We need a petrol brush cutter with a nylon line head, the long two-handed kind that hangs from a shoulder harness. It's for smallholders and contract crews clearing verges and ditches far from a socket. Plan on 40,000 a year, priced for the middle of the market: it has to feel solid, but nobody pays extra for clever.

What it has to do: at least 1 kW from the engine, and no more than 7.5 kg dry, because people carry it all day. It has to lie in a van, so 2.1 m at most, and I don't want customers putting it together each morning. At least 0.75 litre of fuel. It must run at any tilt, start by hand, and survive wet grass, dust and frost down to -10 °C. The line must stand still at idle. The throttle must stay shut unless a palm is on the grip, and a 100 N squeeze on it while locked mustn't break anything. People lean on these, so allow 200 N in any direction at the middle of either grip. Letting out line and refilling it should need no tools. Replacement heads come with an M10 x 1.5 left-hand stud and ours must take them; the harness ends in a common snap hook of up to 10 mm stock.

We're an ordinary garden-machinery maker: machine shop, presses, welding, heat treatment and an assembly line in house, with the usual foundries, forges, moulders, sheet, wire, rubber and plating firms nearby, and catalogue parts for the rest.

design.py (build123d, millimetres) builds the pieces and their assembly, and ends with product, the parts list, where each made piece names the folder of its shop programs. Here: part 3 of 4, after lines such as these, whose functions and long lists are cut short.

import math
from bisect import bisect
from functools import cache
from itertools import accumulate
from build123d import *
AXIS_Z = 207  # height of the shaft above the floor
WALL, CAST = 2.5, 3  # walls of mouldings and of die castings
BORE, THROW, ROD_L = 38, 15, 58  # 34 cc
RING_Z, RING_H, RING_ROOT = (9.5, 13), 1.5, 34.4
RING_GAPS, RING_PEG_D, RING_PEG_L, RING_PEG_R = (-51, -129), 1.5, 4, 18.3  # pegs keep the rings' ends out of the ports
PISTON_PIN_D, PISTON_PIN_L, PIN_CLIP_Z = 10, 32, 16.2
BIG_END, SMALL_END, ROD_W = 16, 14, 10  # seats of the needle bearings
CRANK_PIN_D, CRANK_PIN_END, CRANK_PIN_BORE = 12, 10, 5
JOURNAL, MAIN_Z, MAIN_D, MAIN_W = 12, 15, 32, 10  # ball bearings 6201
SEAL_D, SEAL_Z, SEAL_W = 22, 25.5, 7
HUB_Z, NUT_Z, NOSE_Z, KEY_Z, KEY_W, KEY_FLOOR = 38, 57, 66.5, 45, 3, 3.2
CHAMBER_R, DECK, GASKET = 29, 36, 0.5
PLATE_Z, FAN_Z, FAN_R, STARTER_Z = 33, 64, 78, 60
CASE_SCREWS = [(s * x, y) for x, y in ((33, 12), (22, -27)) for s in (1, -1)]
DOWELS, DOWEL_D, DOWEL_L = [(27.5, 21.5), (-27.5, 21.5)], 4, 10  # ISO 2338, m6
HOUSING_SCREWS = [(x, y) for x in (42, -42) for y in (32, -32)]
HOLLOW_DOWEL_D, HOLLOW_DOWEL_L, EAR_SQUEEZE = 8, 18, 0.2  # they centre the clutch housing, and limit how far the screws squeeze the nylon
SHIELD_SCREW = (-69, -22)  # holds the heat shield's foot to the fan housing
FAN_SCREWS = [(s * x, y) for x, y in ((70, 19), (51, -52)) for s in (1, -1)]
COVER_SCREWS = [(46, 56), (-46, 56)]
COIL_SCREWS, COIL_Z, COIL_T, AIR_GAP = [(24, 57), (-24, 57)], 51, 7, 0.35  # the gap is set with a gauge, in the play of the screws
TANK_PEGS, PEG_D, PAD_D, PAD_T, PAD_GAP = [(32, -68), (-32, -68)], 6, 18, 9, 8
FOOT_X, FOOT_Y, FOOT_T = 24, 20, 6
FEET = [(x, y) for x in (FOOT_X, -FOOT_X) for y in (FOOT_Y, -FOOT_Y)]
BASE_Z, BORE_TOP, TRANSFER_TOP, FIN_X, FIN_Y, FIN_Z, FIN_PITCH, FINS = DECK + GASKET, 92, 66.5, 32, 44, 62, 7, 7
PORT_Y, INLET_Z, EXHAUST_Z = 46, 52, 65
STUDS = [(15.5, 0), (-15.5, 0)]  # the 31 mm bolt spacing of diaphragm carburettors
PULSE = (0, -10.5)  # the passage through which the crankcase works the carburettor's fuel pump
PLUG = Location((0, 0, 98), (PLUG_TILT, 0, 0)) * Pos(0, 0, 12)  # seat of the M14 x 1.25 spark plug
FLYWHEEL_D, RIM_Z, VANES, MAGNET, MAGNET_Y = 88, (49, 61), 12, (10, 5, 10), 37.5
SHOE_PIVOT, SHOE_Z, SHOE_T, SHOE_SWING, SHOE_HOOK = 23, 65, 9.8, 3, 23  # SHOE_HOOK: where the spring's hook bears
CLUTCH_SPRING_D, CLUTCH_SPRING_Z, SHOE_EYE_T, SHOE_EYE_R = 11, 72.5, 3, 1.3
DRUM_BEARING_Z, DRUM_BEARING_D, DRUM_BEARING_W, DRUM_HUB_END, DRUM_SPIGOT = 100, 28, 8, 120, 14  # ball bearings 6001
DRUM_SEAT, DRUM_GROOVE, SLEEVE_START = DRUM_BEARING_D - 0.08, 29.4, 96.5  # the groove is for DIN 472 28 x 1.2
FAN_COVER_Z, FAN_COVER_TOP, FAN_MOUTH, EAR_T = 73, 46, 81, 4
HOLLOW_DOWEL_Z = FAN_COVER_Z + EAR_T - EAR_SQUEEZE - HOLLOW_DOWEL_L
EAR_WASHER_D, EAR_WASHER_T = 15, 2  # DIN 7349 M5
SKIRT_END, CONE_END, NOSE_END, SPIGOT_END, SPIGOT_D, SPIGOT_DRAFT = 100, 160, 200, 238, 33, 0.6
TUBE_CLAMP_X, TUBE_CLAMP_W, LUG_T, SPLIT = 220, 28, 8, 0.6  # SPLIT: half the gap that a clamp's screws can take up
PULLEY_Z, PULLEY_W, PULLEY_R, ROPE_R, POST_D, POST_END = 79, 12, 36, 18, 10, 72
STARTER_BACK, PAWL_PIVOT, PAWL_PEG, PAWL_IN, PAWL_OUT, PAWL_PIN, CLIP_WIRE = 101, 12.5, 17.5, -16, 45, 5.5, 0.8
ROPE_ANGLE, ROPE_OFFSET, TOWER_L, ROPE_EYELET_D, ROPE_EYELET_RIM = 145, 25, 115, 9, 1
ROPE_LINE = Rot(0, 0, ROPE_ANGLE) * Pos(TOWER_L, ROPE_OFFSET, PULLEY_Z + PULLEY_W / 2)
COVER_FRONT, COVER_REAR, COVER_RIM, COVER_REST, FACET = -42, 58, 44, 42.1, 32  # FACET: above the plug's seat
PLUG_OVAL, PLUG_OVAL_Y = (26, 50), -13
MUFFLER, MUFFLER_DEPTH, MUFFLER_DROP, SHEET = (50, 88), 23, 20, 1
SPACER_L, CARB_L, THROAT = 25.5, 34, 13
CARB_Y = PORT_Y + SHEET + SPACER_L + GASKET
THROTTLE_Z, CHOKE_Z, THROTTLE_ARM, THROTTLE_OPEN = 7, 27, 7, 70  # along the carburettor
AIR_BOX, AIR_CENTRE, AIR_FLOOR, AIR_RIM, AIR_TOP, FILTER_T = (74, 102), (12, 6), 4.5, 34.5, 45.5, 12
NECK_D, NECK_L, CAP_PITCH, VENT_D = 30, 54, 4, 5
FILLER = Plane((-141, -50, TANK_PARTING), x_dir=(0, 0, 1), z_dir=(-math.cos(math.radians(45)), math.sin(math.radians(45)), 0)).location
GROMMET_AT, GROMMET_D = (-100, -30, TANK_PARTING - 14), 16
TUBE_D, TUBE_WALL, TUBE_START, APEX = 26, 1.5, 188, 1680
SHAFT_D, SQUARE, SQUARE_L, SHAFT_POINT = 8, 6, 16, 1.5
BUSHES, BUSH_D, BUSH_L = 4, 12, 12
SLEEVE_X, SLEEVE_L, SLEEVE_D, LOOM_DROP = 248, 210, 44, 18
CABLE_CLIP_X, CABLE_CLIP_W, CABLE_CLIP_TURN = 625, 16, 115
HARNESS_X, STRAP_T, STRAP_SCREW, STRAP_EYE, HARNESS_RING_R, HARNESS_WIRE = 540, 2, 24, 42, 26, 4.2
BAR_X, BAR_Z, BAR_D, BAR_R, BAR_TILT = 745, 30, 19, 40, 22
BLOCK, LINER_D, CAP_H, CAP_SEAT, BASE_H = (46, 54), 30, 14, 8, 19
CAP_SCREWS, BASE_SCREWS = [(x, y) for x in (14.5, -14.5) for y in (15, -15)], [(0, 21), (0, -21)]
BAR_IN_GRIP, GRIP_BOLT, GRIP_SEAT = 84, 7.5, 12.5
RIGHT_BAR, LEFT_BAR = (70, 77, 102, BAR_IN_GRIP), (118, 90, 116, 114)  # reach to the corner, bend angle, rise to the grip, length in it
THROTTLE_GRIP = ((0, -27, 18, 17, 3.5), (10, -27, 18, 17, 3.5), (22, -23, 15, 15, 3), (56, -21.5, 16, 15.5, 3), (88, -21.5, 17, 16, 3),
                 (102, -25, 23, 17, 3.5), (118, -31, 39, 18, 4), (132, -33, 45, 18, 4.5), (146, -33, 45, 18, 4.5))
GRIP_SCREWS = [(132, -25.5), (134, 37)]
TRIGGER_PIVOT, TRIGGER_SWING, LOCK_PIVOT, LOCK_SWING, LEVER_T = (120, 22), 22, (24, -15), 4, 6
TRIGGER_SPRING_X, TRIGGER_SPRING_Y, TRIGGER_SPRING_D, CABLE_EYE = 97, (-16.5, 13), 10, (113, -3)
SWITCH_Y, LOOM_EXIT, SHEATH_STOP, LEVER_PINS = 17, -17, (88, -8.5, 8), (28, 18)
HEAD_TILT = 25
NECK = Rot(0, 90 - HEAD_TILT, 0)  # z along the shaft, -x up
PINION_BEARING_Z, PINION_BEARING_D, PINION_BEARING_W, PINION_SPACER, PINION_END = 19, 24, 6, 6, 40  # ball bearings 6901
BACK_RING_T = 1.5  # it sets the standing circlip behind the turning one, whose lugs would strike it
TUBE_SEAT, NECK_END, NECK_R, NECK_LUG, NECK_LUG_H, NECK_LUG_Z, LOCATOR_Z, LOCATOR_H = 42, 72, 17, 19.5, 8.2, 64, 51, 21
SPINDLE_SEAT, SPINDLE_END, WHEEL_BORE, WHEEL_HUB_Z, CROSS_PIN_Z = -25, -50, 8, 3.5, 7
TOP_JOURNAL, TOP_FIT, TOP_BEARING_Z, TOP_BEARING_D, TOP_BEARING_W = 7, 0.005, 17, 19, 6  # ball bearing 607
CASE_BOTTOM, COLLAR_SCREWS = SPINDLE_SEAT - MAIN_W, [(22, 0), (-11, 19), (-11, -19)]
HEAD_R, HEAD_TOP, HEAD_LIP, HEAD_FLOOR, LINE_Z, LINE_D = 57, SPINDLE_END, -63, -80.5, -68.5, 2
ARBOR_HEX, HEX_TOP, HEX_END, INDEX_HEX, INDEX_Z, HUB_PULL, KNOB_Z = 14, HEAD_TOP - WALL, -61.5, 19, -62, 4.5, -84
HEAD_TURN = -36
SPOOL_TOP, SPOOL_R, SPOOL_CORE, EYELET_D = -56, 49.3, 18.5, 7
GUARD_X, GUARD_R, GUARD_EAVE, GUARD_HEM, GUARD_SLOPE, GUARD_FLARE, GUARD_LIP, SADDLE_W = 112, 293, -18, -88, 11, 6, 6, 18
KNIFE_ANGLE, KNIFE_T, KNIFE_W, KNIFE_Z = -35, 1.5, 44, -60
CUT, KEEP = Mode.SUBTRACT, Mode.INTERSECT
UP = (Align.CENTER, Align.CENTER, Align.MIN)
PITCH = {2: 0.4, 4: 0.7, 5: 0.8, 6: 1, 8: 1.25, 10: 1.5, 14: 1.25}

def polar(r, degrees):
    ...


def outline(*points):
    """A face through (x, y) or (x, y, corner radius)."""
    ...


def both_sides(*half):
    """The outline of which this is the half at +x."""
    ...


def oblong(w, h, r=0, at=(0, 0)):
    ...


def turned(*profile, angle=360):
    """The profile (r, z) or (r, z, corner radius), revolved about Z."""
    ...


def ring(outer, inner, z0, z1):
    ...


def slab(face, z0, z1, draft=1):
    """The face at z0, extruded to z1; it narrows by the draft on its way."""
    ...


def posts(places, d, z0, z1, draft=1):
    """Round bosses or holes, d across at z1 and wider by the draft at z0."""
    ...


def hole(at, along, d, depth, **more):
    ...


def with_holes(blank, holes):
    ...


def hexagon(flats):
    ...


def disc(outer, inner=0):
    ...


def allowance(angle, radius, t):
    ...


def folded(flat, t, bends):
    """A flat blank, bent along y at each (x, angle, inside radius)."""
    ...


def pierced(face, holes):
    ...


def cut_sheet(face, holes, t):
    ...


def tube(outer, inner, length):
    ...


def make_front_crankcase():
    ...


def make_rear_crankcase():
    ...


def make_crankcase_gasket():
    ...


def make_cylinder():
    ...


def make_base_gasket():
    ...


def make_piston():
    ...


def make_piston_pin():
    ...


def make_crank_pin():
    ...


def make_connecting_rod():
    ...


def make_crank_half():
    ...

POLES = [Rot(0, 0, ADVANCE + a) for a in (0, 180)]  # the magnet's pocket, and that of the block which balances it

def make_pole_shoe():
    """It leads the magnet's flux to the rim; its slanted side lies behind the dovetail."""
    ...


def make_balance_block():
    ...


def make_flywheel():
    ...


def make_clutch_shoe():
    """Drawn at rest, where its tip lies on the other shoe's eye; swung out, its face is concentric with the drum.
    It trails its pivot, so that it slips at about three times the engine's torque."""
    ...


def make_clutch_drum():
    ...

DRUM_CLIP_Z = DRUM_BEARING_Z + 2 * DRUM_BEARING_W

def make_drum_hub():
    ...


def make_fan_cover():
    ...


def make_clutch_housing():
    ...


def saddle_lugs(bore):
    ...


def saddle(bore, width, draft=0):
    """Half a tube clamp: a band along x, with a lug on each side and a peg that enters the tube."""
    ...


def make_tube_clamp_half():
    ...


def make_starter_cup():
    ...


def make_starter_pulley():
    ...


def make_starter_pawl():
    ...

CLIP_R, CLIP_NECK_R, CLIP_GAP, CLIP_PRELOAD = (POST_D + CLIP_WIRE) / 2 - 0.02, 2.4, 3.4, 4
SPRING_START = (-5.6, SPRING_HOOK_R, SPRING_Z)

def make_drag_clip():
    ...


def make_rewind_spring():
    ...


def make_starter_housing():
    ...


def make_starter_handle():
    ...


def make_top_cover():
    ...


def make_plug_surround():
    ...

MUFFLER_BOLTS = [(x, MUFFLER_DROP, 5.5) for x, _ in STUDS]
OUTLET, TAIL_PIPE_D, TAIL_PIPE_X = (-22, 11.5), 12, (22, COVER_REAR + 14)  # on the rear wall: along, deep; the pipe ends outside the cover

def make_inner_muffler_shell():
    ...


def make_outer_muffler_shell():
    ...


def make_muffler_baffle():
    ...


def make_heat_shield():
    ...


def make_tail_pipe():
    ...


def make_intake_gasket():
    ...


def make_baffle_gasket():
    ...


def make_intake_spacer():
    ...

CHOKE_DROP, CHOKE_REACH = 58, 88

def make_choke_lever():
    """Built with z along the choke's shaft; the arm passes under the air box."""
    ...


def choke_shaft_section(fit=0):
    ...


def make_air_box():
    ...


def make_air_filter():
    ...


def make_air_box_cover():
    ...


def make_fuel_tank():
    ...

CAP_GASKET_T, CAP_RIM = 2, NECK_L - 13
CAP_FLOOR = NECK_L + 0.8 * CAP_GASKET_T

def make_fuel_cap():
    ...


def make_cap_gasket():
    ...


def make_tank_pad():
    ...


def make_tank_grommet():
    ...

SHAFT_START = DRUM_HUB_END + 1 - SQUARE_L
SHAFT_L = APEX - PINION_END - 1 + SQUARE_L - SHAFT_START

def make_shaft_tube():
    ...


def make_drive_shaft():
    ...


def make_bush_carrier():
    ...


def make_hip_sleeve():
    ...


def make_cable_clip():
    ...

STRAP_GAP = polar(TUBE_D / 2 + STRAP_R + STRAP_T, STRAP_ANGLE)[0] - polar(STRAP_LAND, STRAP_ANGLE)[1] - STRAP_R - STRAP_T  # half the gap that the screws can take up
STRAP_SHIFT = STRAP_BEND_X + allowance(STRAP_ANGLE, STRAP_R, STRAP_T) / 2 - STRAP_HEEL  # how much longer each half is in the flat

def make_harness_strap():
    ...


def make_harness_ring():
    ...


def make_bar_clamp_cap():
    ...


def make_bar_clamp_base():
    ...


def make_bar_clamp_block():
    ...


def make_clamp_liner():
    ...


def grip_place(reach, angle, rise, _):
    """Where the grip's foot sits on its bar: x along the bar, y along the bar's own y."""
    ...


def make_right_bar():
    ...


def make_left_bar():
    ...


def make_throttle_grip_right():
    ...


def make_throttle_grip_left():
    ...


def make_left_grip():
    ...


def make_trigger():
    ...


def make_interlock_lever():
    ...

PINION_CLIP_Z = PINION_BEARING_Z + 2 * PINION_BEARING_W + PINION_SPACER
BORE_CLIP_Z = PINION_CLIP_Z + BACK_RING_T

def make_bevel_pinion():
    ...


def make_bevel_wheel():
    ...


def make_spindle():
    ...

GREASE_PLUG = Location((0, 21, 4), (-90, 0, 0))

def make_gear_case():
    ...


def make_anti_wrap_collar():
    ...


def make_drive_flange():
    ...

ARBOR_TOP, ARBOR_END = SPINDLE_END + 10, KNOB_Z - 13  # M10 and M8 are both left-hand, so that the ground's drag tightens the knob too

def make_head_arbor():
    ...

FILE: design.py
def make_head_housing():
    r = HEAD_R - 3
    with BuildPart() as housing:
        add(turned((0, HEAD_TOP), (31.6, HEAD_TOP), (32, -41, 1), (39, -41, 6), (52, -50, 6), (HEAD_R - 0.05, HEAD_LIP + 2), (HEAD_R, HEAD_LIP), (r, HEAD_LIP), (r - 0.3, HEAD_FLOOR + 0.5), (r - 2.4, HEAD_FLOOR + 0.5),
                   (r - 2.7, -57, 8), (49.5, -51.5, 4), (38, -43.5, 3), (34.5, -43.5), (34.1, HEAD_TOP - WALL), (0, HEAD_TOP - WALL)))
        add(slab(hexagon(INDEX_HEX + 0.2), HEAD_TOP - 1, INDEX_Z, 0.55))  # the hub indexes on this
        add([slab(hexagon(ARBOR_HEX + 0.45), INDEX_Z, HEX_TOP, 0.55), *posts([(0, 0)], 10.3, HEX_TOP, HEAD_TOP)], mode=CUT)
        add(Plane.YZ * slab(both_sides((EYELET_D / 2 - 0.03, LINE_Z + EYELET_D / 2 - 0.03, EYELET_D / 2 - 0.1), (EYELET_D / 2 + 0.2, -90)), -70, 70, 0), mode=CUT)
    return housing.part


def hub_section(play=0):
    with BuildSketch() as sketch:
        Circle(14 + play)
        with PolarLocations(14.5, 6):
            Rectangle(5 + 2 * play, 3 + 2 * play)
    return sketch.face()


def make_head_hub():
    web, under = INDEX_Z - WALL, HEAD_FLOOR - WALL
    with BuildPart() as hub:
        add(turned((0, HEAD_FLOOR), (HEAD_R - 2.6, HEAD_FLOOR), (HEAD_R - 2.4, -74), (HEAD_R, -74), (HEAD_R - 0.3, under, 2), (0, under)))
        add(slab(hub_section(), HEAD_FLOOR, INDEX_Z + 3.5, 0.55))
        add([slab(hexagon(INDEX_HEX + 0.5), INDEX_Z + 3.5, INDEX_Z, 1), *posts([(0, 0)], 22, under, web), *posts([(0, 0)], 10.3, web, INDEX_Z)], mode=CUT)
    return hub.part


def make_spool():
    top = HEAD_TOP - WALL - 0.3
    with BuildPart() as spool:
        add(turned((0, top), (SPOOL_CORE - 0.2, top), (SPOOL_CORE, SPOOL_TOP), (SPOOL_R, SPOOL_TOP), (SPOOL_R, SPOOL_TOP - 1.8), (SPOOL_CORE, SPOOL_TOP - 2.4), (SPOOL_CORE, HEAD_FLOOR + 2.4), (SPOOL_R, HEAD_FLOOR + 1.8), (SPOOL_R, HEAD_FLOOR), (0, HEAD_FLOOR)))
        add([slab(hub_section(0.2), HEAD_FLOOR, top, 0.55), *posts([(23, 0), (-23, 0)], LINE_D + 0.2, SPOOL_TOP, SPOOL_TOP - 3)], mode=CUT)  # the small holes anchor the line
    return spool.part


def make_head_knob():
    rim, end = HEAD_FLOOR - WALL - HUB_PULL, ARBOR_END - 1
    with BuildPart() as knob:
        add(turned((0, KNOB_Z), (10.3, KNOB_Z), (10.5, end + WALL), (23.5, end + WALL), (23.7, rim), (26, rim), (25.8, end, 2), (0, end)))
        add([slab(hexagon(13.15), end, KNOB_Z - 3, 0.9), *posts([(0, 0)], 8.4, KNOB_Z - 3, KNOB_Z)], mode=CUT)
    return knob.part


# ---- Guard: a sector of a flat cone about the spindle, with a skirt and a seat under the tube

ON_TUBE = Rot(0, -HEAD_TILT, 0) * Pos(GUARD_X, 0, 0)  # x along the tube, z square to it
GUARD_PLAN = [(84, 32.5, 4), (120, 33.5, 20), (196, 56, 20), polar(GUARD_R + 20, 40.5), (GUARD_R + 40, 120)]
FLARE = math.tan(math.radians(GUARD_FLARE))
GUARD_BOLTS = saddle_lugs(TUBE_D)
KNIFE_PLACE = Rot(0, 0, KNIFE_ANGLE) * Pos(GUARD_R - CAST - 0.1 + (GUARD_EAVE - CAST - KNIFE_Z) * FLARE, 0, KNIFE_Z) * Rot(0, -GUARD_FLARE, 0)  # on the inside of the skirt
KNIFE_SCREWS, KNIFE_SIDE = (10, -10), 7  # up the skirt, and beside the bend
GUARD_HOLES = [hole((KNIFE_PLACE * Pos(4, 0, z)).position, -Plane(KNIFE_PLACE).x_dir, 5.5, 8) for z in KNIFE_SCREWS]


def guard_dome(inset=0):
    r, eave, rise = GUARD_R - inset, GUARD_EAVE - inset, math.tan(math.radians(GUARD_SLOPE))
    return turned((0, GUARD_HEM), (r + (eave - GUARD_HEM) * FLARE, GUARD_HEM), (r, eave, 12 - inset), (60, eave + (r - 60) * rise), (0, eave + (r - 60) * rise))


def guard_plan(inset=0):
    with BuildSketch() as sketch:
        add(outline(*GUARD_PLAN, *[(p[0], -p[1], *p[2:]) for p in GUARD_PLAN[::-1]]))
        offset(amount=-inset)
    return sketch.face()


def guard_seat(inset=0):
    """The pedestal under the tube, or the pocket in it; its rear wall lies square to the tube, so that a socket reaches the nuts."""
    seat = slab(oblong(62 - 2 * inset, 61.4 - 2 * inset, 5 - inset, (GUARD_X * math.cos(math.radians(HEAD_TILT)) + 17, 0)), 0, 70)
    beyond = [slab(oblong(150, 99), -1.4 * inset, 60, 0), slab(oblong(60, 99, at=(46 - inset, 0)), -90, 20, 0), Plane.YZ * slab(disc(TUBE_D + 2 * inset), -50, 50, 0)]
    return seat - [ON_TUBE * s for s in beyond]


def guard_bolt_slots():
    """Slots along the mould's pull, in which the screws stand square to the tube."""
    return [slab(oblong(8.6, 5.6, 2.8, tuple((ON_TUBE * Pos(*p, -3)).position)[:2]), 30, 60) for p in GUARD_BOLTS]


def guard_ribs():
    """Two ribs under the roof carry a knock on the skirt into the pedestal."""
    reach = Plane.XZ * slab(outline((86, 60), (86, 12), (112, -11), (260, -13), (260, 60)), -20, 20, 0)
    return [slab(oblong(200, 1.9, at=(170, y)), -14, 60, -0.55) & reach & (guard_dome(CAST / 2) + guard_seat(CAST / 2)) for y in (10, -10)]


def guard_moulding():
    with BuildPart() as guard:
        add([guard_dome(), guard_seat()])
        add(slab(guard_plan(), GUARD_HEM, 70, 0.6), mode=KEEP)
        add([guard_dome(CAST) & slab(guard_plan(CAST), GUARD_HEM, 70, 0.6), Pos(0, 0, -GUARD_LIP) * guard_dome(CAST), guard_seat(CAST)], mode=CUT)
        add(guard_ribs())
        add(guard_bolt_slots(), mode=CUT)
    return guard.part


def make_guard():
    return with_holes(guard_moulding(), GUARD_HOLES)


# The knife's blade lies along x in the flat; its foot is bent up, so that the edge leans toward the oncoming line
KNIFE_L, KNIFE_R, KNIFE_FOOT, KNIFE_BEVEL, KNIFE_LEAN = 16, 2.5, 16, 25, 50
KNIFE_BENDS = [(allowance(KNIFE_LEAN, KNIFE_R, KNIFE_T) / 2, KNIFE_LEAN, KNIFE_R)]

KNIFE_OUTLINE = [(-KNIFE_L, -KNIFE_W / 2, 1), (KNIFE_FOOT, -KNIFE_W / 2, 3), (KNIFE_FOOT, KNIFE_W / 2, 3), (-KNIFE_L, KNIFE_W / 2, 1)]
KNIFE_HOLES = [(KNIFE_SIDE + allowance(KNIFE_LEAN, KNIFE_R, KNIFE_T), y, 5.5) for y in KNIFE_SCREWS]


def make_line_knife():
    with BuildPart() as knife:
        add(folded(pierced(outline(*KNIFE_OUTLINE), KNIFE_HOLES), KNIFE_T, KNIFE_BENDS))
        add(Pos(-KNIFE_L, 0, KNIFE_T) * Rot(0, KNIFE_BEVEL, 0) * slab(oblong(12, 60), 0, -4, 0), mode=CUT)
    return knife.part


def make_guard_saddle():
    return saddle(TUBE_D, SADDLE_W)


# ---- Bought parts

CAP_HEADS, NUTS = {2: (3.8, 1.5), 4: (7, 3), 5: (8.5, 4), 6: (10, 5)}, {5: (8, 4.7), 6: (10, 5.2), 8: (13, 6.8)}


@cache
def cap_screw(m, length):
    d, key = CAP_HEADS[m]
    with BuildPart() as screw:
        add(turned((0, m), (0.45 * d, m), (d / 2, 0.9 * m), (d / 2, 0), (m / 2, 0), (m / 2, 0.12 * m - length), (0.38 * m, -length), (0, -length)))
        add(slab(hexagon(key), m, 0.45 * m, 0), mode=CUT)
    return screw.part


@cache
def pan_screw(d, length, head, high, point):
    with BuildPart() as screw:
        add(turned((0, high), (head / 2, high, 0.55 * high), (head / 2, 0), (d / 2, 0), (d / 2, point - length), (max(d / 2 - point, 0.35), -length), (0, -length)))
        add([slab(oblong(w, h), high, 0.5 * high, 0) for w, h in ((head / 2, 0.9), (0.9, head / 2))], mode=CUT)
    return screw.part


@cache
def nut(m):
    return cut_sheet(hexagon(NUTS[m][0]), [(0, 0, m)], NUTS[m][1])


@cache
def lock_nut(m):
    (flats, high), collar = NUTS[m], 0.3 * m
    return nut(m) + turned((m / 2, high), (0.47 * flats, high), (0.4 * flats, high + collar), (m / 2, high + collar))


def flange_nut():
    with BuildPart() as part:
        add([slab(hexagon(13), 0, 8, 0), turned((0, 0), (8.95, 0), (8.95, 1.2), (6.5, 2.3), (0, 2.3))])
        Hole(4)
    return part.part


def headed(head, d, length, seat=0):
    """A hexagon plug, or a shoulder screw whose shoulder stands seat above the thread."""
    with BuildPart() as part:
        add([slab(head[0], seat, seat + head[1], 0), slab(disc(d), 0, -length, 0)])
        if seat:
            Cylinder(4, seat, align=UP)
    return part.part


@cache
def bearing(bore, outer, width):
    """Inner and outer ring of a ball bearing."""
    land = bore + 0.32 * (outer - bore)
    return tube(land, bore, width), turned((land / 2 + 0.05, 0.3), (outer / 2 - 2, 0.3), (outer / 2 - 2, 0), (outer / 2, 0), (outer / 2, width), (outer / 2 - 2, width), (outer / 2 - 2, width - 0.3), (land / 2 + 0.05, width - 0.3))


def needle_bearing(bore, outer):
    """Race sleeve, and the needles in their cage."""
    r, lip = outer / 2, bore / 2 + 0.3
    cup = turned((lip, 0), (r, 0, 0.4), (r, ROD_W, 0.4), (lip, ROD_W), (lip, ROD_W - 0.5), (r - 0.5, ROD_W - 0.5), (r - 0.5, 0.5), (lip, 0.5))
    return cup, ring(outer - 1.04, bore, 0.6, ROD_W - 0.6)


def shaft_circlip():
    with BuildPart() as clip:
        with BuildSketch() as flat:
            add([Pos(0, 0.36) * disc(14.38), *[oblong(3.4, 9.05, at=(x, -7.975)) for x in (3.35, -3.35)]])
            add(disc(18.1, 11.5), mode=KEEP)
            Rectangle(3.3, 13, align=(Align.CENTER, Align.MAX), mode=CUT)
            fillet(flat.vertices(), 0.27)
            with Locations((3.35, -6.54), (-3.35, -6.54)):
                Circle(0.85, mode=CUT)
        extrude(amount=1)
    return clip.part


def circlip(outer, inner, t, gap):
    return cut_sheet((disc(outer, inner) - oblong(gap, outer, at=(0, -outer / 2))).face(), [], t)


def bore_circlip(groove, lug, back, gap):
    """DIN 472, 1.2 thick, in its groove: the height of its lugs, its width opposite them, and the gap between them."""
    r, across = groove / 2, gap / 2 + 2
    with BuildPart() as clip:
        with BuildSketch():
            Circle(r)
            with Locations((0, -0.2 * back)):
                Circle(r - 0.8 * back, mode=CUT)
            add([disc(groove, groove - 2 * lug) & oblong(4, r, at=(x, -r)) for x in (across, -across)])
            Rectangle(gap, groove, align=(Align.CENTER, Align.MAX), mode=CUT)
            with Locations([(x, -math.sqrt((r - lug + 2) ** 2 - x ** 2)) for x in (across, -across)]):
                Circle(1, mode=CUT)
        extrude(amount=1.2)
    return clip.part


def piston_ring():
    """Its ends are notched round the peg, at +x."""
    return cut_sheet((disc(BORE, RING_ROOT + 0.4) - [oblong(BORE, 0.3, at=(BORE / 2, 0)), oblong(4, RING_PEG_D + 0.4, at=(RING_PEG_R - 1.85, 0))]).face(), [], RING_H)


def tank_vent():
    """A valve that lets air in and no fuel out."""
    r = VENT_D / 2 + 0.25
    return turned((0, -6), (1.5, -6), (r + 0.35, -0.4), (r, 0), (r, WALL), (r + 1.2, WALL), (r + 1, WALL + 0.8), (0, WALL + 0.8))


def shaft_seal():
    r, out = JOURNAL / 2, SEAL_D / 2
    return turned((out - 0.35, 0), (out, 0.7), (out, 6.3), (out - 0.35, SEAL_W), (out - 1.3, SEAL_W), (out - 1.4, 2), (r + 2.1, 2), (r + 2.6, 6.2), (r + 1.6, 6.6), (r, 5), (r + 1.5, 2), (r + 1.5, 0))


def spark_plug():
    with BuildPart() as plug:
        add(turned((0, -12), (1.2, -12), (2.5, -9.5), (7, -9.5), (7, 0), (9.7, 0), (9.7, 3), (5.2, 3), (5.2, 27), (3.15, 27), (3.15, 35), (0, 35)))
        add(slab(hexagon(19), 3, 11, 0))
    return plug.part


def plug_cap():
    with BuildPart() as cap:
        add([turned((5.05, 17), (8, 17), (8.5, 45, 4), (0, 45), (0, 35), (3.15, 35), (3.15, 27), (5.05, 27)), Plane.XZ * posts([(0, 40)], 9, 4, 24, 0)[0]])
    return cap.part


COIL_LEAD, COIL_TAB = (15, 76, 48), (20, 68, 44)


def ignition_module():
    with BuildPart() as module:
        with BuildSketch(Plane.XY.offset(COIL_Z)):
            add(pierced(both_sides((20, 78, 2), (20, 62), (29, 62, 3), (29, 52, 3), (15, 52), (15, 38)), [(*p, 5.5) for p in COIL_SCREWS]))
            Circle(FLYWHEEL_D / 2 + AIR_GAP, mode=CUT)
            Rectangle(12, 116, mode=CUT)
        extrude(amount=COIL_T)
        add([slab(oblong(30, 26, 6, (0, 75)), 42, 61, 0), slab(oblong(10, 6, at=(COIL_TAB[0] - 3, COIL_TAB[1])), COIL_TAB[2] - 0.4, COIL_TAB[2] + 0.4, 0)])
    return module.part


NIPPLES, NIPPLE_Y, CABLE_STOP = [(19, 12), (19, 22)], -23, (-23, 20.5, THROTTLE_Z + THROTTLE_ARM - 1)
CABLE_LUG_T, ADJUSTER_OUT = 4, 7


def carburettor():
    """Body with primer bulb and hose nipples; throttle and choke, each with its shaft and plate."""
    upright = lambda places, d, y0, y1: [Plane.ZX * p for p in posts([p[::-1] for p in places], d, y0, y1, 0)]
    with BuildPart() as body:
        add(slab(oblong(45, 32, 3, (0, 1)), 0, CARB_L, 0))
        add(Pos(0, 0, 11) * Plane.ZX.location * turned((0, -15), (9.5, -15), (9.5, -18), (7.5, -18), (7.5, -30, 6), (0, -30)))
        add(upright(NIPPLES, 3.4, NIPPLE_Y, -15) + [Pos(CABLE_STOP) * Plane.YZ.location * slab(pierced(oblong(10, 10), [(0, 0, 5)]), 0, CABLE_LUG_T, 0)])
        add(posts([(0, 0)], THROAT, 0, CARB_L, 0) + posts(STUDS, 5.4, 0, CARB_L, 0) + posts([PULSE], 2.4, 0, 3, 0) + upright([(0, THROTTLE_Z)], 4.06, -10, 18) + upright([(0, CHOKE_Z)], 4.06, -16, 10), mode=CUT)
    with BuildPart() as throttle:
        add(upright([(0, 0)], 4, -10, 22) + [slab(disc(THROAT - 0.2), -0.3, 0.3, 0), Rot(0, THROTTLE_OPEN / 2, 0) * slab(oblong(5, 3, at=(0, 20.5)), 0, THROTTLE_ARM + 2, 0)])
    with BuildPart() as choke:
        add(upright([(0, 0)], 4, -19, 10) + [Plane.YZ * slab(disc(THROAT - 0.2), -0.3, 0.3, 0), Plane.ZX * slab(choke_shaft_section(), -19, -29, 0.6)])
        add(upright([(0, 0)], 2, -29, -24), mode=CUT)
    return body.part, Pos(0, 0, THROTTLE_Z) * throttle.part, choke.part


def cable_adjuster():
    """A hollow M5 screw, in whose head the sheath ends."""
    with BuildPart() as adjuster:
        add(headed((hexagon(8), 5), 5, 13))
        add(posts([(0, 0)], 4.2, 5, 1, 0) + posts([(0, 0)], 2, 1, -13, 0), mode=CUT)
    return adjuster.part


def stop_switch():
    """Housing and rocker, for a cut-out of 13.5 x 8.5."""
    with BuildPart() as housing:
        add([slab(oblong(15, 10.5, 1), 0, 1.5, 0), slab(oblong(13.2, 8.2), 0, -10.5, 0), *[slab(oblong(0.8, 2.8, at=(x, 0)), -10.5, -16.5, 0) for x in (0, 5)]])
        add(Plane.XZ * slab(both_sides((6.55, -1.8), (7.3, -2.4), (6.55, -6.8)), -1.9, 1.9, 0))
        add([slab(oblong(11.2, 6.8), -4, 2, 0), Plane.XZ * posts([(0, 0.75)], 1.3, -3.85, 3.85, 0)[0]], mode=CUT)
    with BuildPart() as rocker:
        add([Plane.XZ * slab(both_sides((0, 1.05), (5, 2), (5, -2)), -3.25, 3.25, 0), Plane.XZ * posts([(0, 0)], 1.2, -3.8, 3.8, 0)[0]])
    return housing.part, Location((0, 0, 0.75), (0, -11, 0)) * rocker.part


def line_eyelet():
    r = EYELET_D / 2
    return turned((1.7, -1.5), (2.6, -2.8), (5, -2.8), (5, -1.7), (r, -1.7), (r, 1.4), (5, 1.4), (5, 2.8), (2.6, 2.8), (1.7, 1.5))


def rope_eyelet():
    """As it is set, rolled over on both sides of the wall."""
    r, back = ROPE_EYELET_D / 2, -WALL - 0.15
    return turned((r - 0.5, ROPE_EYELET_RIM, 0.9), (r + 2, ROPE_EYELET_RIM, 0.5), (r + 2, 0), (r, 0), (r, back), (r + 1.2, back), (r + 1.2, back - 0.8, 0.4), (r - 0.5, back - 0.8, 0.7))


# ---- Coil springs: wire, outside diameter, active coils, free length, fitted length

CLUTCH_SPRING = (2, CLUTCH_SPRING_D, 12, 40, 2 * SHOE_HOOK)  # inside the hooks; 156 N with the shoes on the drum
TRIGGER_SPRING = (0.8, TRIGGER_SPRING_D, 10, 37, TRIGGER_SPRING_Y[1] - TRIGGER_SPRING_Y[0])
HEAD_SPRING = (1.5, 18, 4, 29, INDEX_Z - WALL - KNOB_Z)


def coil(wire, outer, _coils, _free, fitted):
    return tube(outer, outer - 2 * wire, fitted)


def make_clutch_spring():
    return coil(*CLUTCH_SPRING)


def make_trigger_spring():
    return coil(*TRIGGER_SPRING)


def make_head_spring():
    return coil(*HEAD_SPRING)


if __name__ == "__main__":
    ENGINE, FLIP = Pos(0, 0, AXIS_Z), Rot(180, 0, 0)
    AFT = ENGINE * Plane.YZ.location  # z along the crankshaft, y up
    FORE = ENGINE * Rot(0, 0, 180) * Plane.YZ.location
    PIN_Z = THROW + ROD_L
    INTAKE = ENGINE * Plane.XZ.location * Pos(0, INLET_Z)
    CARB, AIR = INTAKE * Pos(0, 0, CARB_Y), INTAKE * Pos(0, 0, CARB_Y + CARB_L + GASKET)
    EXHAUST = ENGINE * Plane.XZ.location * Rot(0, 180, 0) * Pos(0, EXHAUST_Z - MUFFLER_DROP, PORT_Y)
    GROMMET = AFT * Pos(GROMMET_AT) * Rot(-91, 0, 0) * Pos(0, 0, -0.25)
    EYELET = AFT * ROPE_LINE * Plane.YZ.location * Pos(0, 0, -0.19)
    HANDLE = EYELET * Pos(0, 0, ROPE_EYELET_RIM)
    ADJUSTER, CABLE_CLIP = CARB * Pos(CABLE_STOP) * Rot(0, -90, 0), FORE * Pos(0, 0, CABLE_CLIP_X) * Rot(0, 0, CABLE_CLIP_TURN)
    TAIL_PIPE, PICKUP = EXHAUST * Pos(-TAIL_PIPE_X[0], OUTLET[0], 2 * SHEET + MUFFLER_DEPTH + OUTLET[1]) * Rot(0, -90, 0), GROMMET * Pos(55, 0, -55)
    CLAMP, HARNESS, BARS = ENGINE * Pos(-TUBE_CLAMP_X, 0, 0), ENGINE * Pos(-HARNESS_X, 0, 0), ENGINE * Pos(-BAR_X, 0, 0)
    RIGHT, LEFT = (BARS * Plane((0, s / 2, BAR_Z), x_dir=Vector(0, 0, 1).rotate(Axis.Y, -BAR_TILT), z_dir=(0, s, 0)).location for s in (1, -1))
    GRIP, GRIP_L = RIGHT * grip_place(*RIGHT_BAR) * FLIP, LEFT * grip_place(*LEFT_BAR)
    SWITCH = GRIP * Pos(THROTTLE_GRIP[-1][0], SWITCH_Y) * Plane.YZ.location
    GEARS = ENGINE * Pos(-APEX, 0, 0) * Rot(0, HEAD_TILT, 0)
    HEAD, SADDLE, KNIFE = GEARS * Rot(0, 0, HEAD_TURN), GEARS * ON_TUBE, GEARS * KNIFE_PLACE
    BUSH_X = [SHAFT_START + SQUARE_L + (SHAFT_L - 2 * SQUARE_L) * (k + 1) / (BUSHES + 1) - BUSH_L / 2 for k in range(BUSHES)]  # equal spans whirl at 10,500 rpm, a sixth above the ignition's limit

    def at(frame, places, z, flip=False):
        return [frame * Pos(*p, z) * Rot(180 * flip, 0, 0) for p in places]

    def each(part, *places):
        return [place * part for place in places]

    main, drum_bearing, pinion_bearing = bearing(JOURNAL, MAIN_D, MAIN_W), bearing(JOURNAL, DRUM_BEARING_D, DRUM_BEARING_W), bearing(JOURNAL, PINION_BEARING_D, PINION_BEARING_W)
    mains = [FORE * Pos(0, 0, MAIN_Z), AFT * Pos(0, 0, MAIN_Z)]
    pinion_bearings = [GEARS * NECK * Pos(0, 0, PINION_BEARING_Z + k * (PINION_BEARING_W + PINION_SPACER)) for k in (0, 1)]
    top_bearing = bearing(TOP_JOURNAL, TOP_BEARING_D, TOP_BEARING_W)
    big_end, small_end, carb, switch = needle_bearing(CRANK_PIN_D, BIG_END), needle_bearing(PISTON_PIN_D, SMALL_END), carburettor(), stop_switch()
    tube_lugs, pivots = saddle_lugs(SPIGOT_D), [(-SHOE_PIVOT, 0), (SHOE_PIVOT, 0)]
    ring_gaps = [ENGINE * Pos(0, 0, PIN_Z + z) * Rot(0, 0, a) for z, a in zip(RING_Z, RING_GAPS)]
    poles, pawls = [FORE * turn * Pos(0, 0, RIM_Z[1] - MAGNET[2]) for turn in POLES], [AFT, AFT * Rot(0, 0, 180)]
    clip_z = [POST_END + (CLIP_WIRE + 0.1) * (k + 0.5) for k in (0, 1)]
    strap_screws, strap_side, knife_screws = [(0, STRAP_SCREW), (0, -STRAP_SCREW)], STRAP_GAP + STRAP_T, [(0, z) for z in KNIFE_SCREWS]
    bolts, across = [p[:2] for p in MUFFLER_BOLTS], Plane.YZ.location

    assembly = Compound(children=[
        FORE * make_front_crankcase(),  # Front crankcase-1
        AFT * make_rear_crankcase(),  # Rear crankcase-1
        AFT * Pos(0, 0, -GASKET / 2) * make_crankcase_gasket(),  # Crankcase gasket-1
        *each(cut_sheet(disc(DOWEL_D), [], DOWEL_L), *at(AFT, DOWELS, -DOWEL_L / 2)),  # Case dowel
        *each(cap_screw(5, 30), *at(FORE, CASE_SCREWS, MAIN_Z + CAST)),  # Case screw
        *each(main[0], *mains),  # Main bearing inner ring
        *each(main[1], *mains),  # Main bearing outer ring
        *each(shaft_seal(), *[side * Pos(0, 0, SEAL_Z + SEAL_W) * FLIP for side in (FORE, AFT)]),  # Shaft seal
        *each(make_crank_half(), FORE, AFT),  # Crank half
        AFT * Pos(0, THROW) * make_crank_pin(),  # Crank pin-1
        AFT * Pos(0, THROW) * make_connecting_rod(),  # Connecting rod-1
        AFT * Pos(0, THROW, -ROD_W / 2) * big_end[0],  # Big end cup-1
        AFT * Pos(0, THROW, -ROD_W / 2) * big_end[1],  # Big end needles-1
        AFT * Pos(0, PIN_Z, -ROD_W / 2) * small_end[0],  # Small end cup-1
        AFT * Pos(0, PIN_Z, -ROD_W / 2) * small_end[1],  # Small end needles-1
        ENGINE * Pos(0, 0, PIN_Z) * make_piston(),  # Piston-1
        *each(piston_ring(), *ring_gaps),  # Piston ring
        *each(cut_sheet(disc(RING_PEG_D), [], RING_PEG_L), *[gap * Pos(RING_PEG_R - RING_PEG_L, 0, RING_H / 2 + 0.03) * across for gap in ring_gaps]),  # Ring peg
        AFT * Pos(0, PIN_Z) * make_piston_pin(),  # Piston pin-1
        *each(circlip(10.4, 7.4, 1, 2), *[side * Pos(0, PIN_Z, PIN_CLIP_Z) for side in (FORE, AFT)]),  # Pin clip
        ENGINE * Pos(0, 0, DECK) * make_base_gasket(),  # Base gasket-1
        ENGINE * make_cylinder(),  # Cylinder-1
        *each(cap_screw(5, 20), *at(ENGINE, FEET, BASE_Z + FOOT_T)),  # Cylinder screw
        ENGINE * PLUG * spark_plug(),  # Spark plug-1
        ENGINE * PLUG * plug_cap(),  # Plug cap-1
        *each(cut_sheet(oblong(10, KEY_W, KEY_W / 2), [], 3), *[side * Pos(0, KEY_FLOOR, KEY_Z) * Plane.ZX.location for side in (FORE, AFT)]),  # Key
        *each(flange_nut(), FORE * Pos(0, 0, NUT_Z), AFT * Pos(0, 0, NUT_Z)),  # Crank nut
        FORE * make_flywheel(),  # Flywheel-1
        poles[0] * Pos(0, MAGNET_Y) * cut_sheet(oblong(*MAGNET[:2]), [], MAGNET[2]),  # Magnet-1
        poles[1] * Pos(0, MAGNET_Y) * make_balance_block(),  # Balance block-1

        *each(make_pole_shoe(), *[pole * side for pole in poles for side in (Location(), Location((0, 0, MAGNET[2]), (0, 180, 0)))]),  # Pole shoe
        FORE * ignition_module(),  # Ignition module-1
        *each(cap_screw(5, 20), *at(FORE, COIL_SCREWS, COIL_Z + COIL_T)),  # Module screw
        *each(make_clutch_shoe(), *[FORE * Rot(0, 0, a) * Pos(0, 0, SHOE_Z + 0.1) for a in (0, 180)]),  # Clutch shoe
        *each(headed((disc(13), 5.5), 6, 11, 10), *at(FORE, pivots, SHOE_Z)),  # Shoe screw
        FORE * Pos(0, -SHOE_HOOK, CLUTCH_SPRING_Z) * Plane.ZX.location * make_clutch_spring(),  # Clutch spring-1
        FORE * make_clutch_drum(),  # Clutch drum-1
        FORE * make_drum_hub(),  # Drum hub-1
        FORE * Pos(0, 0, DRUM_BEARING_Z) * drum_bearing[0],  # Rear drum bearing inner ring-1
        FORE * Pos(0, 0, DRUM_BEARING_Z) * drum_bearing[1],  # Rear drum bearing outer ring-1
        FORE * Pos(0, 0, DRUM_BEARING_Z + DRUM_BEARING_W) * drum_bearing[0],  # Front drum bearing inner ring-1
        FORE * Pos(0, 0, DRUM_BEARING_Z + DRUM_BEARING_W) * drum_bearing[1],  # Front drum bearing outer ring-1
        FORE * Pos(0, 0, DRUM_BEARING_Z - 1.2) * bore_circlip(DRUM_GROOVE, 4.8, 2.9, 5.4),  # Drum circlip-1
        *each(shaft_circlip(), FORE * Pos(0, 0, DRUM_CLIP_Z), GEARS * NECK * Pos(0, 0, PINION_CLIP_Z), GEARS * Pos(0, 0, SPINDLE_SEAT)),  # Shaft circlip
        FORE * make_fan_cover(),  # Fan cover-1
        *each(cap_screw(5, 20), *at(FORE, FAN_SCREWS, FAN_COVER_Z)),  # Fan cover screw
        FORE * make_clutch_housing(),  # Clutch housing-1
        *each(tube(HOLLOW_DOWEL_D, 5.3, HOLLOW_DOWEL_L), *at(FORE, HOUSING_SCREWS, HOLLOW_DOWEL_Z)),  # Hollow dowel
        *each(tube(EAR_WASHER_D, 5.3, EAR_WASHER_T), *at(FORE, HOUSING_SCREWS, FAN_COVER_Z + EAR_T)),  # Housing washer
        *each(cap_screw(5, 30), *at(FORE, HOUSING_SCREWS, FAN_COVER_Z + EAR_T + EAR_WASHER_T)),  # Housing screw
        *each(make_tube_clamp_half(), CLAMP, CLAMP * FLIP),  # Tube clamp half
        *each(cap_screw(5, 25), *at(CLAMP, tube_lugs, SPLIT + LUG_T)),  # Tube clamp screw
        *each(lock_nut(5), *at(CLAMP, tube_lugs, -SPLIT - LUG_T, True)),  # Tube clamp nut
        AFT * make_starter_cup(),  # Starter cup-1
        AFT * make_starter_housing(),  # Starter housing-1
        *each(cap_screw(5, 16), *at(AFT, HOUSING_SCREWS, STARTER_Z + 3)),  # Starter screw
        AFT * make_starter_pulley(),  # Starter pulley-1
        AFT * Plane(SPRING_START, (0, -1, 0), (-1, 0, 0)).location * make_rewind_spring(),  # Rewind spring-1
        *each(make_starter_pawl(), *pawls),  # Starter pawl
        *each(make_drag_clip(), *[side * Plane((PAWL_PEG + 3, (CLIP_GAP + CLIP_WIRE) / 2, z), (0, 1, 0), (-1, 0, 0)).location for side, z in zip(pawls, clip_z)]),  # Drag clip
        AFT * Pos(0, 0, POST_END) * FLIP * tube(15, 5.3, 1.2),  # Pulley washer-1
        AFT * Pos(0, 0, POST_END - 1.2) * FLIP * pan_screw(4.2, 13, 8, 3.5, 3.4),  # Pulley screw-1
        EYELET * rope_eyelet(),  # Rope eyelet-1
        HANDLE * make_starter_handle(),  # Starter handle-1
        ENGINE * make_top_cover(),  # Top cover-1
        *each(pan_screw(5, 16, 9.5, 3.7, 0.6), *at(FORE, COVER_SCREWS, FAN_Z + 4)),  # Cover screw
        ENGINE * PLUG * Pos(0, PLUG_OVAL_Y, FACET) * make_plug_surround(),  # Plug surround-1
        EXHAUST * Pos(0, MUFFLER_DROP) * Rot(0, 0, -90) * make_heat_shield(),  # Heat shield-1
        FORE * Pos(*SHIELD_SCREW, PLATE_Z - SHEET) * FLIP * pan_screw(5, 16, 9.5, 3.7, 0.6),  # Shield screw-1
        EXHAUST * Pos(0, 0, SHEET + MUFFLER_DEPTH) * Rot(0, 180, 0) * make_inner_muffler_shell(),  # Inner muffler shell-1
        EXHAUST * Pos(0, 0, SHEET + MUFFLER_DEPTH) * make_muffler_baffle(),  # Muffler baffle-1
        EXHAUST * Pos(0, 0, 2 * SHEET + MUFFLER_DEPTH) * make_outer_muffler_shell(),  # Outer muffler shell-1
        TAIL_PIPE * make_tail_pipe(),  # Tail pipe-1
        *each(tube(8, 5.3, 2 * MUFFLER_DEPTH - SHEET), *at(EXHAUST, bolts, 2 * SHEET)),  # Muffler spacer
        *each(cap_screw(5, 60), *at(EXHAUST, bolts, 2 * (SHEET + MUFFLER_DEPTH))),  # Muffler screw
        INTAKE * Pos(0, 0, PORT_Y) * make_baffle_gasket(),  # Baffle gasket-1
        *each(make_intake_gasket(), CARB * Pos(0, 0, -GASKET), AIR * Pos(0, 0, -GASKET)),  # Intake gasket
        INTAKE * Pos(0, 0, PORT_Y + SHEET) * make_intake_spacer(),  # Intake spacer-1
        CARB * carb[0],  # Carburettor-1
        CARB * carb[1],  # Throttle valve-1
        CARB * Pos(0, 0, CHOKE_Z) * carb[2],  # Choke valve-1
        CARB * Pos(0, -CHOKE_DROP, CHOKE_Z) * Plane.ZX.location * make_choke_lever(),  # Choke lever-1
        CARB * Pos(0, -31.5, CHOKE_Z) * Plane.XZ.location * cap_screw(2, 6),  # Choke screw-1
        ADJUSTER * Pos(0, 0, ADJUSTER_OUT) * cable_adjuster(),  # Cable adjuster-1
        ADJUSTER * cut_sheet(hexagon(8), [(0, 0, 5)], 2.5),  # Adjuster nut-1
        AIR * make_air_box(),  # Air box-1
        *each(tube(7, 5.3, 3), *at(AIR, STUDS, 0)),  # Air box sleeve
        *each(tube(10, 5.3, 1), *at(AIR, STUDS, 3)),  # Air box washer
        *each(cap_screw(5, 80), *at(AIR, STUDS, 4)),  # Intake screw
        AIR * Pos(*AIR_CENTRE, AIR_RIM - FILTER_T) * make_air_filter(),  # Air filter-1
        AIR * Pos(AIR_CENTRE) * make_air_box_cover(),  # Air box cover-1
        AFT * make_fuel_tank(),  # Fuel tank-1
        *each(make_tank_pad(), *at(AFT, TANK_PEGS, -PLATE_Z), *at(AFT, TANK_PEGS, STARTER_Z - PAD_T)),  # Tank pad
        AFT * FILLER * make_fuel_cap(),  # Fuel cap-1
        AFT * FILLER * Pos(0, 0, CAP_FLOOR - CAP_GASKET_T) * make_cap_gasket(),  # Cap gasket-1
        AFT * FILLER * Pos(0, 0, CAP_FLOOR) * tank_vent(),  # Tank vent-1
        GROMMET * make_tank_grommet(),  # Tank grommet-1
        PICKUP * turned((0, 0), (6.5, 0, 2), (6.5, 14, 2), (1.7, 14), (1.7, 20), (0, 20)),  # Pickup filter-1
        FORE * Pos(0, 0, TUBE_START) * make_shaft_tube(),  # Shaft tube-1
        FORE * Pos(0, 0, SHAFT_START) * make_drive_shaft(),  # Drive shaft-1
        *each(make_bush_carrier(), *[FORE * Pos(0, 0, x + BUSH_L) * FLIP for x in BUSH_X]),  # Bush carrier
        *each(tube(BUSH_D, SHAFT_D + 0.05, BUSH_L), *[FORE * Pos(0, 0, x) for x in BUSH_X]),  # Shaft bush
        FORE * Pos(0, 0, SLEEVE_X) * make_hip_sleeve(),  # Hip sleeve-1
        CABLE_CLIP * make_cable_clip(),  # Cable clip-1
        *each(make_harness_strap(), *[HARNESS * Rot(0, 0, a) * Plane((0, -STRAP_GAP, STRAP_SHIFT), (0, 0, 1), (0, -1, 0)).location for a in (0, 180)]),  # Harness strap
        *each(cap_screw(6, 16), *at(HARNESS * Plane.XZ.location, strap_screws, strap_side)),  # Strap screw
        *each(lock_nut(6), *at(HARNESS * Plane.XZ.location, strap_screws, -strap_side, True)),  # Strap nut
        HARNESS * Pos(HARNESS_RING_R, HARNESS_RING_R, STRAP_EYE) * Plane((0, 0, 0), (0, -1, 0), (1, 0, 0)).location * make_harness_ring(),  # Harness ring-1
        *each(make_clamp_liner(), BARS, BARS * FLIP),  # Clamp liner
        BARS * make_bar_clamp_block(),  # Bar clamp block-1
        BARS * FLIP * make_bar_clamp_base(),  # Bar clamp base-1
        BARS * Pos(0, 0, BAR_Z) * make_bar_clamp_cap(),  # Bar clamp cap-1
        *each(cap_screw(6, 30), *at(BARS, BASE_SCREWS, -BASE_H, True)),  # Bar clamp screw
        *each(cap_screw(6, 20), *at(BARS, CAP_SCREWS, BAR_Z + CAP_SEAT)),  # Bar cap screw
        RIGHT * make_right_bar(),  # Right bar-1
        LEFT * make_left_bar(),  # Left bar-1
        GRIP * make_throttle_grip_left(),  # Throttle grip left-1
        GRIP * make_throttle_grip_right(),  # Throttle grip right-1
        GRIP * Pos(*TRIGGER_PIVOT, -LEVER_PINS[0] / 2) * cut_sheet(disc(4), [], LEVER_PINS[0]),  # Trigger pin-1
        GRIP * Pos(*LOCK_PIVOT, -LEVER_PINS[1] / 2) * cut_sheet(disc(4), [], LEVER_PINS[1]),  # Interlock pin-1
        GRIP * make_trigger(),  # Trigger-1
        GRIP * make_interlock_lever(),  # Interlock lever-1
        GRIP * Pos(TRIGGER_SPRING_X, TRIGGER_SPRING_Y[0]) * Plane.ZX.location * make_trigger_spring(),  # Trigger spring-1
        SWITCH * switch[0],  # Stop switch-1
        SWITCH * switch[1],  # Stop switch rocker-1
        *each(pan_screw(3.5, 16, 6.6, 2.9, 2.8), *at(GRIP, GRIP_SCREWS, -5, True)),  # Grip screw
        GRIP * Pos(GRIP_BOLT, 0, -GRIP_SEAT) * FLIP * cap_screw(5, 30),  # Grip bolt-1
        GRIP * Pos(GRIP_BOLT, 0, GRIP_SEAT) * nut(5),  # Grip nut-1
        GRIP_L * make_left_grip(),  # Left grip-1
        GEARS * make_gear_case(),  # Gear case-1
        *each(cap_screw(5, 16), *[GEARS * NECK * Pos(-NECK_LUG_H, y, NECK_LUG_Z) * Rot(0, -90, 0) for y in (NECK_LUG, -NECK_LUG)]),  # Gear case screw
        GEARS * NECK * Pos(-LOCATOR_H, 0, LOCATOR_Z) * Rot(0, -90, 0) * cap_screw(5, 10),  # Locating screw-1
        GEARS * GREASE_PLUG * headed((hexagon(10), 4), 6, 10),  # Grease plug-1
        GEARS * NECK * make_bevel_pinion(),  # Bevel pinion-1
        *each(pinion_bearing[0], *pinion_bearings),  # Pinion bearing inner ring
        *each(pinion_bearing[1], *pinion_bearings),  # Pinion bearing outer ring
        pinion_bearings[0] * Pos(0, 0, PINION_BEARING_W) * tube(15, JOURNAL + 0.1, PINION_SPACER),  # Inner spacer-1
        pinion_bearings[0] * Pos(0, 0, PINION_BEARING_W) * tube(PINION_BEARING_D - 0.2, 21, PINION_SPACER),  # Outer spacer-1
        GEARS * NECK * Pos(0, 0, PINION_CLIP_Z) * tube(PINION_BEARING_D - 0.2, 21, BACK_RING_T),  # Back ring-1
        GEARS * NECK * Pos(0, 0, BORE_CLIP_Z) * bore_circlip(25.2, 4.4, 2.6, 5.2),  # Bore circlip-1
        GEARS * make_bevel_wheel(),  # Bevel wheel-1
        GEARS * make_spindle(),  # Spindle-1
        GEARS * Pos(0, 0, CASE_BOTTOM) * main[0],  # Lower bearing inner ring-1
        GEARS * Pos(0, 0, CASE_BOTTOM) * main[1],  # Lower bearing outer ring-1
        GEARS * Pos(0, 0, TOP_BEARING_Z) * top_bearing[0],  # Upper bearing inner ring-1
        GEARS * Pos(0, 0, TOP_BEARING_Z) * top_bearing[1],  # Upper bearing outer ring-1
        GEARS * Pos(0, -6, CROSS_PIN_Z) * Plane.ZX.location * tube(3, 1.8, 12),  # Cross pin-1
        GEARS * make_anti_wrap_collar(),  # Anti-wrap collar-1
        *each(cap_screw(4, 8), *at(GEARS, COLLAR_SCREWS, CASE_BOTTOM - CAST, True)),  # Collar screw
        GEARS * make_drive_flange(),  # Drive flange-1
        HEAD * make_head_arbor(),  # Head arbor-1
        HEAD * make_head_housing(),  # Head housing-1
        *each(line_eyelet(), *[HEAD * Rot(0, 0, a) * Pos(HEAD_R - 4.35, 0, LINE_Z) * across for a in (0, 180)]),  # Line eyelet
        HEAD * make_head_hub(),  # Head hub-1
        HEAD * make_spool(),  # Spool-1
        HEAD * ring(72, 2 * SPOOL_CORE, HEAD_FLOOR + 2.5, SPOOL_TOP - 2.5),  # Line-1

        HEAD * Pos(0, 0, KNOB_Z) * make_head_spring(),  # Head spring-1
        HEAD * make_head_knob(),  # Head knob-1
        HEAD * Pos(0, 0, KNOB_Z - 3) * FLIP * lock_nut(8),  # Knob nut-1
        GEARS * make_guard(),  # Guard-1
        SADDLE * make_guard_saddle(),  # Guard saddle-1
        *each(cap_screw(5, 25), *at(SADDLE, GUARD_BOLTS, SPLIT + LUG_T)),  # Saddle screw
        *each(tube(10, 5.3, 1), *at(SADDLE, GUARD_BOLTS, -1.4 * CAST, True)),  # Guard washer
        *each(lock_nut(5), *at(SADDLE, GUARD_BOLTS, -1.4 * CAST - 1, True), *at(KNIFE * across, knife_screws, -KNIFE_T, True)),  # Guard nut
        KNIFE * Pos(-KNIFE_R - KNIFE_T, -KNIFE_SIDE) * Rot(0, 0, 90 - KNIFE_LEAN) * Rot(-90, 0, 0) * Pos(0, 0, -KNIFE_R - KNIFE_T) * make_line_knife(),  # Line knife-1
        *each(cap_screw(5, 12), *at(KNIFE * across, knife_screws, CAST + 0.4)),  # Knife screw
    ])

    def made(material, finish, *names, **more):
        return {name: {"folder": name.lower().replace(" ", "_").replace("-", "_"), "material": material, "finish": finish, **more} for name in names}

    def bought(what, *names, **more):
        return {name: {"bought": what, **more} for name in names}

    def thread(male, d, z0, z1):
        return {"male": male, "d": d, "pitch": PITCH[d], "from": [0, 0, z0], "to": [0, 0, z1]}

    def copies(name, *numbers):
        return [f"{name}-{k}" for k in numbers]

    def ones(*names):
        return [name if name[-1].isdigit() or name[0] == "@" else name + "-1" for name in names]

    def point(frame, *p):
        return list((frame * Pos(*p)).position)

    def way(frame, *v):
        return list(Vector(point(frame, *v)) - frame.position)

    def join(kind, *pairs):
        return [[*ones(*pair), kind] for pair in pairs]

    def hinge(name, on, frame, p=(0, 0, 0), axis=(0, 0, 1), **more):
        return {"name": name, "type": "hinge", "on": on, "moves": name, "at": point(frame, *p), "axis": way(frame, *axis), **more}

    def put(direction, travel, *names, **more):
        return {"put": ones(*names), "from": direction, "travel": travel, **more}

    def each_put(direction, travel, *names):
        return [put(direction, travel, name) for name in names]

    def group(name, first, *steps):
        return {"group": name, "steps": [{"put": ones(first)}, *steps]}

    def rings(name, k):
        return f"{name} inner ring-{k}", f"{name} outer ring-{k}"

    def cable(d, finish, *stations):
        return {"d": d, "finish": finish, "through": [[body, point(frame, *p), way(frame, *v)] for body, frame, p, v in stations]}

    # The loom runs from the throttle grip, behind the bar, through the sleeve and round the clutch housing
    LOOM = [("frame", GRIP, (0, LOOM_EXIT, 0), (-1, 0, 0)), ("frame", BARS, (0, 70, 80), (0.35, -0.4, -0.85)), ("frame", BARS, (32, 28, 46), (0.6, -0.7, -0.35)),
            *[("frame", CABLE_CLIP, (0, -LOOM_DROP, z), (0, 0, -1)) for z in (CABLE_CLIP_W, 0)], ("frame", HARNESS, (0, -16, -12), (1, 0, -0.1)), ("frame", ENGINE, (-SLEEVE_X - SLEEVE_L, 0, -LOOM_DROP), (1, 0, 0)),
            ("frame", ENGINE, (-SLEEVE_X, 0, -LOOM_DROP), (1, 0, 0)), ("frame", ENGINE, (-TUBE_CLAMP_X, 0, -28), (1, 0, -0.2)), ("frame", ENGINE, (-SKIRT_END, -14, -53), (1, -0.3, -0.3)),
            ("frame", ENGINE, (-FAN_COVER_Z + 4, -62, -58), (1, -0.6, 0.1)), ("frame", ENGINE, (-44, -84, 0), (0.1, 0, 1))]
    TO_CARB = [("frame", CARB, (-54, 0, CABLE_STOP[2]), (0, 1, 0)), *[("frame", ADJUSTER, (0, 0, ADJUSTER_OUT + z), (0, 0, -1)) for z in (5, 1)]]
    IN_GRIP, WIRE_RUN = ([("frame", GRIP, (x, y, side * z), (-1, dy, side * dy)) for (x, y, z), dy in ((SHEATH_STOP, 0), ((34, -8.7, 8), 0), ((17, -11, 4), -0.5))] for side in (1, -1))
    TO_MODULE = [("frame", ENGINE, (-44, -70, COVER_RIM), (0, 0.5, 1)), ("frame", ENGINE, (-46, -PORT_Y, 68), (0, 1, 0.2))]

    REAR, FRONT, TOP, BELOW, FAR, NEAR = [1, 0, 0], [-1, 0, 0], [0, 0, 1], [0, 0, -1], [0, 1, 0], [0, -1, 0]
    SPINDLE_UP, SPINDLE_DOWN, PLUG_UP = way(GEARS, 0, 0, 1), way(GEARS, 0, 0, -1), way(PLUG, 0, 0, 1)
    ALU, NYLON, CASE_STEEL, BLACK, WHITE = "aluminium A380", "PA6-GF30", "case-hardening steel 16MnCr5", "#262426 plastic", "#eeeeea plastic"
    CARBURETTOR = "diaphragm carburettor, throat 13, with primer, sprung throttle and choke with detent"
    ROPE_PULL, ROPE_TURN = 700, 1750

    product = {
        "name": "Petrol brush cutter", "yearly": 40000, "stands": False,
        "pieces": {
            **made(ALU, "aluminium", "Front crankcase", "Rear crankcase", "Cylinder", "Flywheel", "Tube clamp half", "Bar clamp block", "Bar clamp base", "Bar clamp cap",
                   "Starter cup", "Anti-wrap collar", "Guard saddle"),
            **made("aluminium A356", "aluminium", "Piston", "Gear case"),
            **made(CASE_STEEL, "steel", "Crank half", "Crank pin", "Piston pin", "Connecting rod", "Bevel pinion", "Bevel wheel"),
            **made("alloy steel 42CrMo4", "steel", "Drive shaft"),
